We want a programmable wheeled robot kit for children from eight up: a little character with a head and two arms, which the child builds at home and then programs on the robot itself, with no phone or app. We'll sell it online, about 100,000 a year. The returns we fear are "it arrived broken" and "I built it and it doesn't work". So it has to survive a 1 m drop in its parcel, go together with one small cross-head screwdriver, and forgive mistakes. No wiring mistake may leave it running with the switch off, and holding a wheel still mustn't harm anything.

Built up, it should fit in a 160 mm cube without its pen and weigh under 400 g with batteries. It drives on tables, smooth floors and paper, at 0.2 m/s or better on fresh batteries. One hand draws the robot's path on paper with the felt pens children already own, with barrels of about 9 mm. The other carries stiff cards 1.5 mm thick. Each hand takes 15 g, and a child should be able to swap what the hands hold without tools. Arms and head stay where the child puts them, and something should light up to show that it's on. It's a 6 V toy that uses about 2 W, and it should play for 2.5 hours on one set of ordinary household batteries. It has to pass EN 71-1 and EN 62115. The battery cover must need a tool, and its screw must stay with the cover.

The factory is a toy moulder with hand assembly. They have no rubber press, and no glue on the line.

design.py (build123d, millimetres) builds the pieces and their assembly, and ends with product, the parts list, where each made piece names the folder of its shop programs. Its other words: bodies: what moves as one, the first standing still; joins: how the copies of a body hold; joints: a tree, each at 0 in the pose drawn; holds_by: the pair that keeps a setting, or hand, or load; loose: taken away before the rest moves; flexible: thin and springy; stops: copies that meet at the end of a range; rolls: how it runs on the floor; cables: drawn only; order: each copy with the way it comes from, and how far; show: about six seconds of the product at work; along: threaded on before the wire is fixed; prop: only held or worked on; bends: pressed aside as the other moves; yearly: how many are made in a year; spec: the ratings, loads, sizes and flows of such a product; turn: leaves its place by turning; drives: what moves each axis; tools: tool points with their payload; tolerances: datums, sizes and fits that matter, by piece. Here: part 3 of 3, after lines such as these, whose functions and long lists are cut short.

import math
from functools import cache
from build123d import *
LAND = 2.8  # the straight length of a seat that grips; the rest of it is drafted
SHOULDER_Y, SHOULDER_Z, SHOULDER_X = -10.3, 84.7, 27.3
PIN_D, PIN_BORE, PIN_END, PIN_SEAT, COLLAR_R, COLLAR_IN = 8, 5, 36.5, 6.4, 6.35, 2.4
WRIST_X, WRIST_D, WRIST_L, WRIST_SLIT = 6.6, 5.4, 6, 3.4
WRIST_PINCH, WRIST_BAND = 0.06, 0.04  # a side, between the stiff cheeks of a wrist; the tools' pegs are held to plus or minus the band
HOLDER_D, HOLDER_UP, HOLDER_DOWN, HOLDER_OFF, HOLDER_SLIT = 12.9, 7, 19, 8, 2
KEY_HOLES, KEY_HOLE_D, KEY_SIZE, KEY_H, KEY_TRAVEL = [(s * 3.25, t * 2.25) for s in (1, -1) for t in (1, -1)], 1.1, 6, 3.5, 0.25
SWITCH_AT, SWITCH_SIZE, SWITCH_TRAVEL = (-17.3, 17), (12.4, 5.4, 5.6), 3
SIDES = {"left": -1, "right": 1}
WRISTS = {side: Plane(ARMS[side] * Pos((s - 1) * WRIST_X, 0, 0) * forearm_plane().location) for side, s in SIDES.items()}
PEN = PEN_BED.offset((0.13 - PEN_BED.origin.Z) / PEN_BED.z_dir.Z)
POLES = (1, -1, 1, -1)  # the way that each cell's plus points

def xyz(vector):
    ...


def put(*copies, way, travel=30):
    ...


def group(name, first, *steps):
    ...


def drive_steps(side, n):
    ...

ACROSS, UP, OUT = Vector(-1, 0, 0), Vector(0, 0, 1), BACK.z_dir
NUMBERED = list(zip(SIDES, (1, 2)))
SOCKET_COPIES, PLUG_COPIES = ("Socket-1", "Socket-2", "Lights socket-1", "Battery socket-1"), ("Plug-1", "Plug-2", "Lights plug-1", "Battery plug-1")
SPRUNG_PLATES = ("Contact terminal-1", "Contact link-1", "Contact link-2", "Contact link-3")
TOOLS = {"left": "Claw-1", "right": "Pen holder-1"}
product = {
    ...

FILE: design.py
    "order": [
        *[step for side, n in NUMBERED for step in drive_steps(side, n)],
        group("keypad", "Circuit board-1", *(put(f"Button base-{n}", f"Button cover-{n}", f"Button-{n}", way=OUT) for n in range(1, 7)), put("Slide switch-1", "Switch slider-1", way=OUT), put(*SOCKET_COPIES, way=OUT)),
        group("eyes", "Visor-1", put("LED-1", "LED-2", way=(0, -1, 0))),
        group("closed head", "Head left-1", *(put(copy, way=-ACROSS, travel=60) for copy in ("@eyes", "Neck-1", "Head right-1"))),
        group("right half", "Body right-1", put("@right gearmotor", way=ACROSS, travel=70)),
        *[group(f"contact {n}", plate, put(f"Contact spring-{n}", way=-ACROSS * s, travel=5)) for n, (plate, s) in enumerate(zip(SPRUNG_PLATES, POLES), 1)],
        group("battery box", "Battery tray-1", put("Lid insert-1", way=OUT), *(put(f"@contact {n}", way=OUT) for n in range(1, 5)), put("Contact terminal-2", way=OUT)),
        {"put": ["Body left-1"]},
        *[put(copy, way=-ACROSS, travel=70) for copy in ("@left gearmotor", "Motor brace-1", "@keypad", "Tail roller-1", "@closed head", "@right half")],
        put(*(f"Body screw-{n}" for n in range(1, 4)), way=-ACROSS, travel=60),
        *[put(copy, way=-ACROSS * s) for side, s in SIDES.items() for copy in (f"Arm {side}-1", f"@{side} wheel")],
        *[put(TOOLS[side], way=wrist.z_dir) | {"turn": {"at": xyz(wrist.origin), "axis": xyz(wrist.z_dir), "angle": 90 * SIDES[side]}} for side, wrist in WRISTS.items()],
        put("@battery box", way=OUT),
        put("Box screw-1", "Box screw-2", way=OUT),
        put(*(f"Cell-{n}" for n in range(1, 5)), way=OUT),
        {"put": ["Battery lid-1"], "path": [[3.3, 0, 0], xyz(OUT * 20)]},
        put("Lid screw-1", way=OUT),
        put(*PLUG_COPIES, way=OUT),
        put("Pen-1", "Pen cap-1", way=PEN.z_dir, travel=110),
    ],
    "show": [
        {"move": {"switch": SWITCH_TRAVEL}, "seconds": 0.3},
        {"light": True, "seconds": 0.2},
        {"move": {"program key": KEY_TRAVEL, "head": 25, "left shoulder": 30}, "seconds": 0.7},
        {"move": {"program key": 0, "forward key": KEY_TRAVEL, "head": -25, "left wrist": 90}, "seconds": 0.7},
        {"move": {"forward key": 0, "enter key": KEY_TRAVEL, "head": 0, "left shoulder": 0, "left wrist": 0}, "seconds": 0.6},
        {"move": {"enter key": 0, "roll": 300}, "seconds": 1.6},
        {"move": {"right shoulder": 25}, "seconds": 0.5},
        {"move": {"roll": 0}, "seconds": 1.5},
        {"move": {"right shoulder": 0}, "seconds": 0.4},
    ],
    # The tools' pegs set the wrists' friction; the right shoulder's peg must run clear in its bore, so that the pen's arm floats
    "tolerances": {piece: {"features": [{"at": at, "size": size}]} for piece, at, size in (
        ("Claw", [WRIST_D / 2, 0, LAND / 2 - WRIST_L], [-WRIST_BAND, WRIST_BAND]),
        ("Pen holder", [WRIST_D / 2, LAND / 2 - WRIST_L - HOLDER_OFF, 0], [-WRIST_BAND, WRIST_BAND]),
        ("Arm right", [PIN_END - PIN_SEAT + LAND / 2 - SHOULDER_X, (PIN_BORE - 0.04) / 2, 0], [-2 * WRIST_BAND, 0]),
        ("Body right", [PIN_END - PIN_SEAT + LAND / 2, SHOULDER_Y + PIN_BORE / 2, SHOULDER_Z], [0, 2 * WRIST_BAND]))},
    "spec": {"grams": 320, "volts": 6, "watts": 2, "run_hours": 2.5},
}
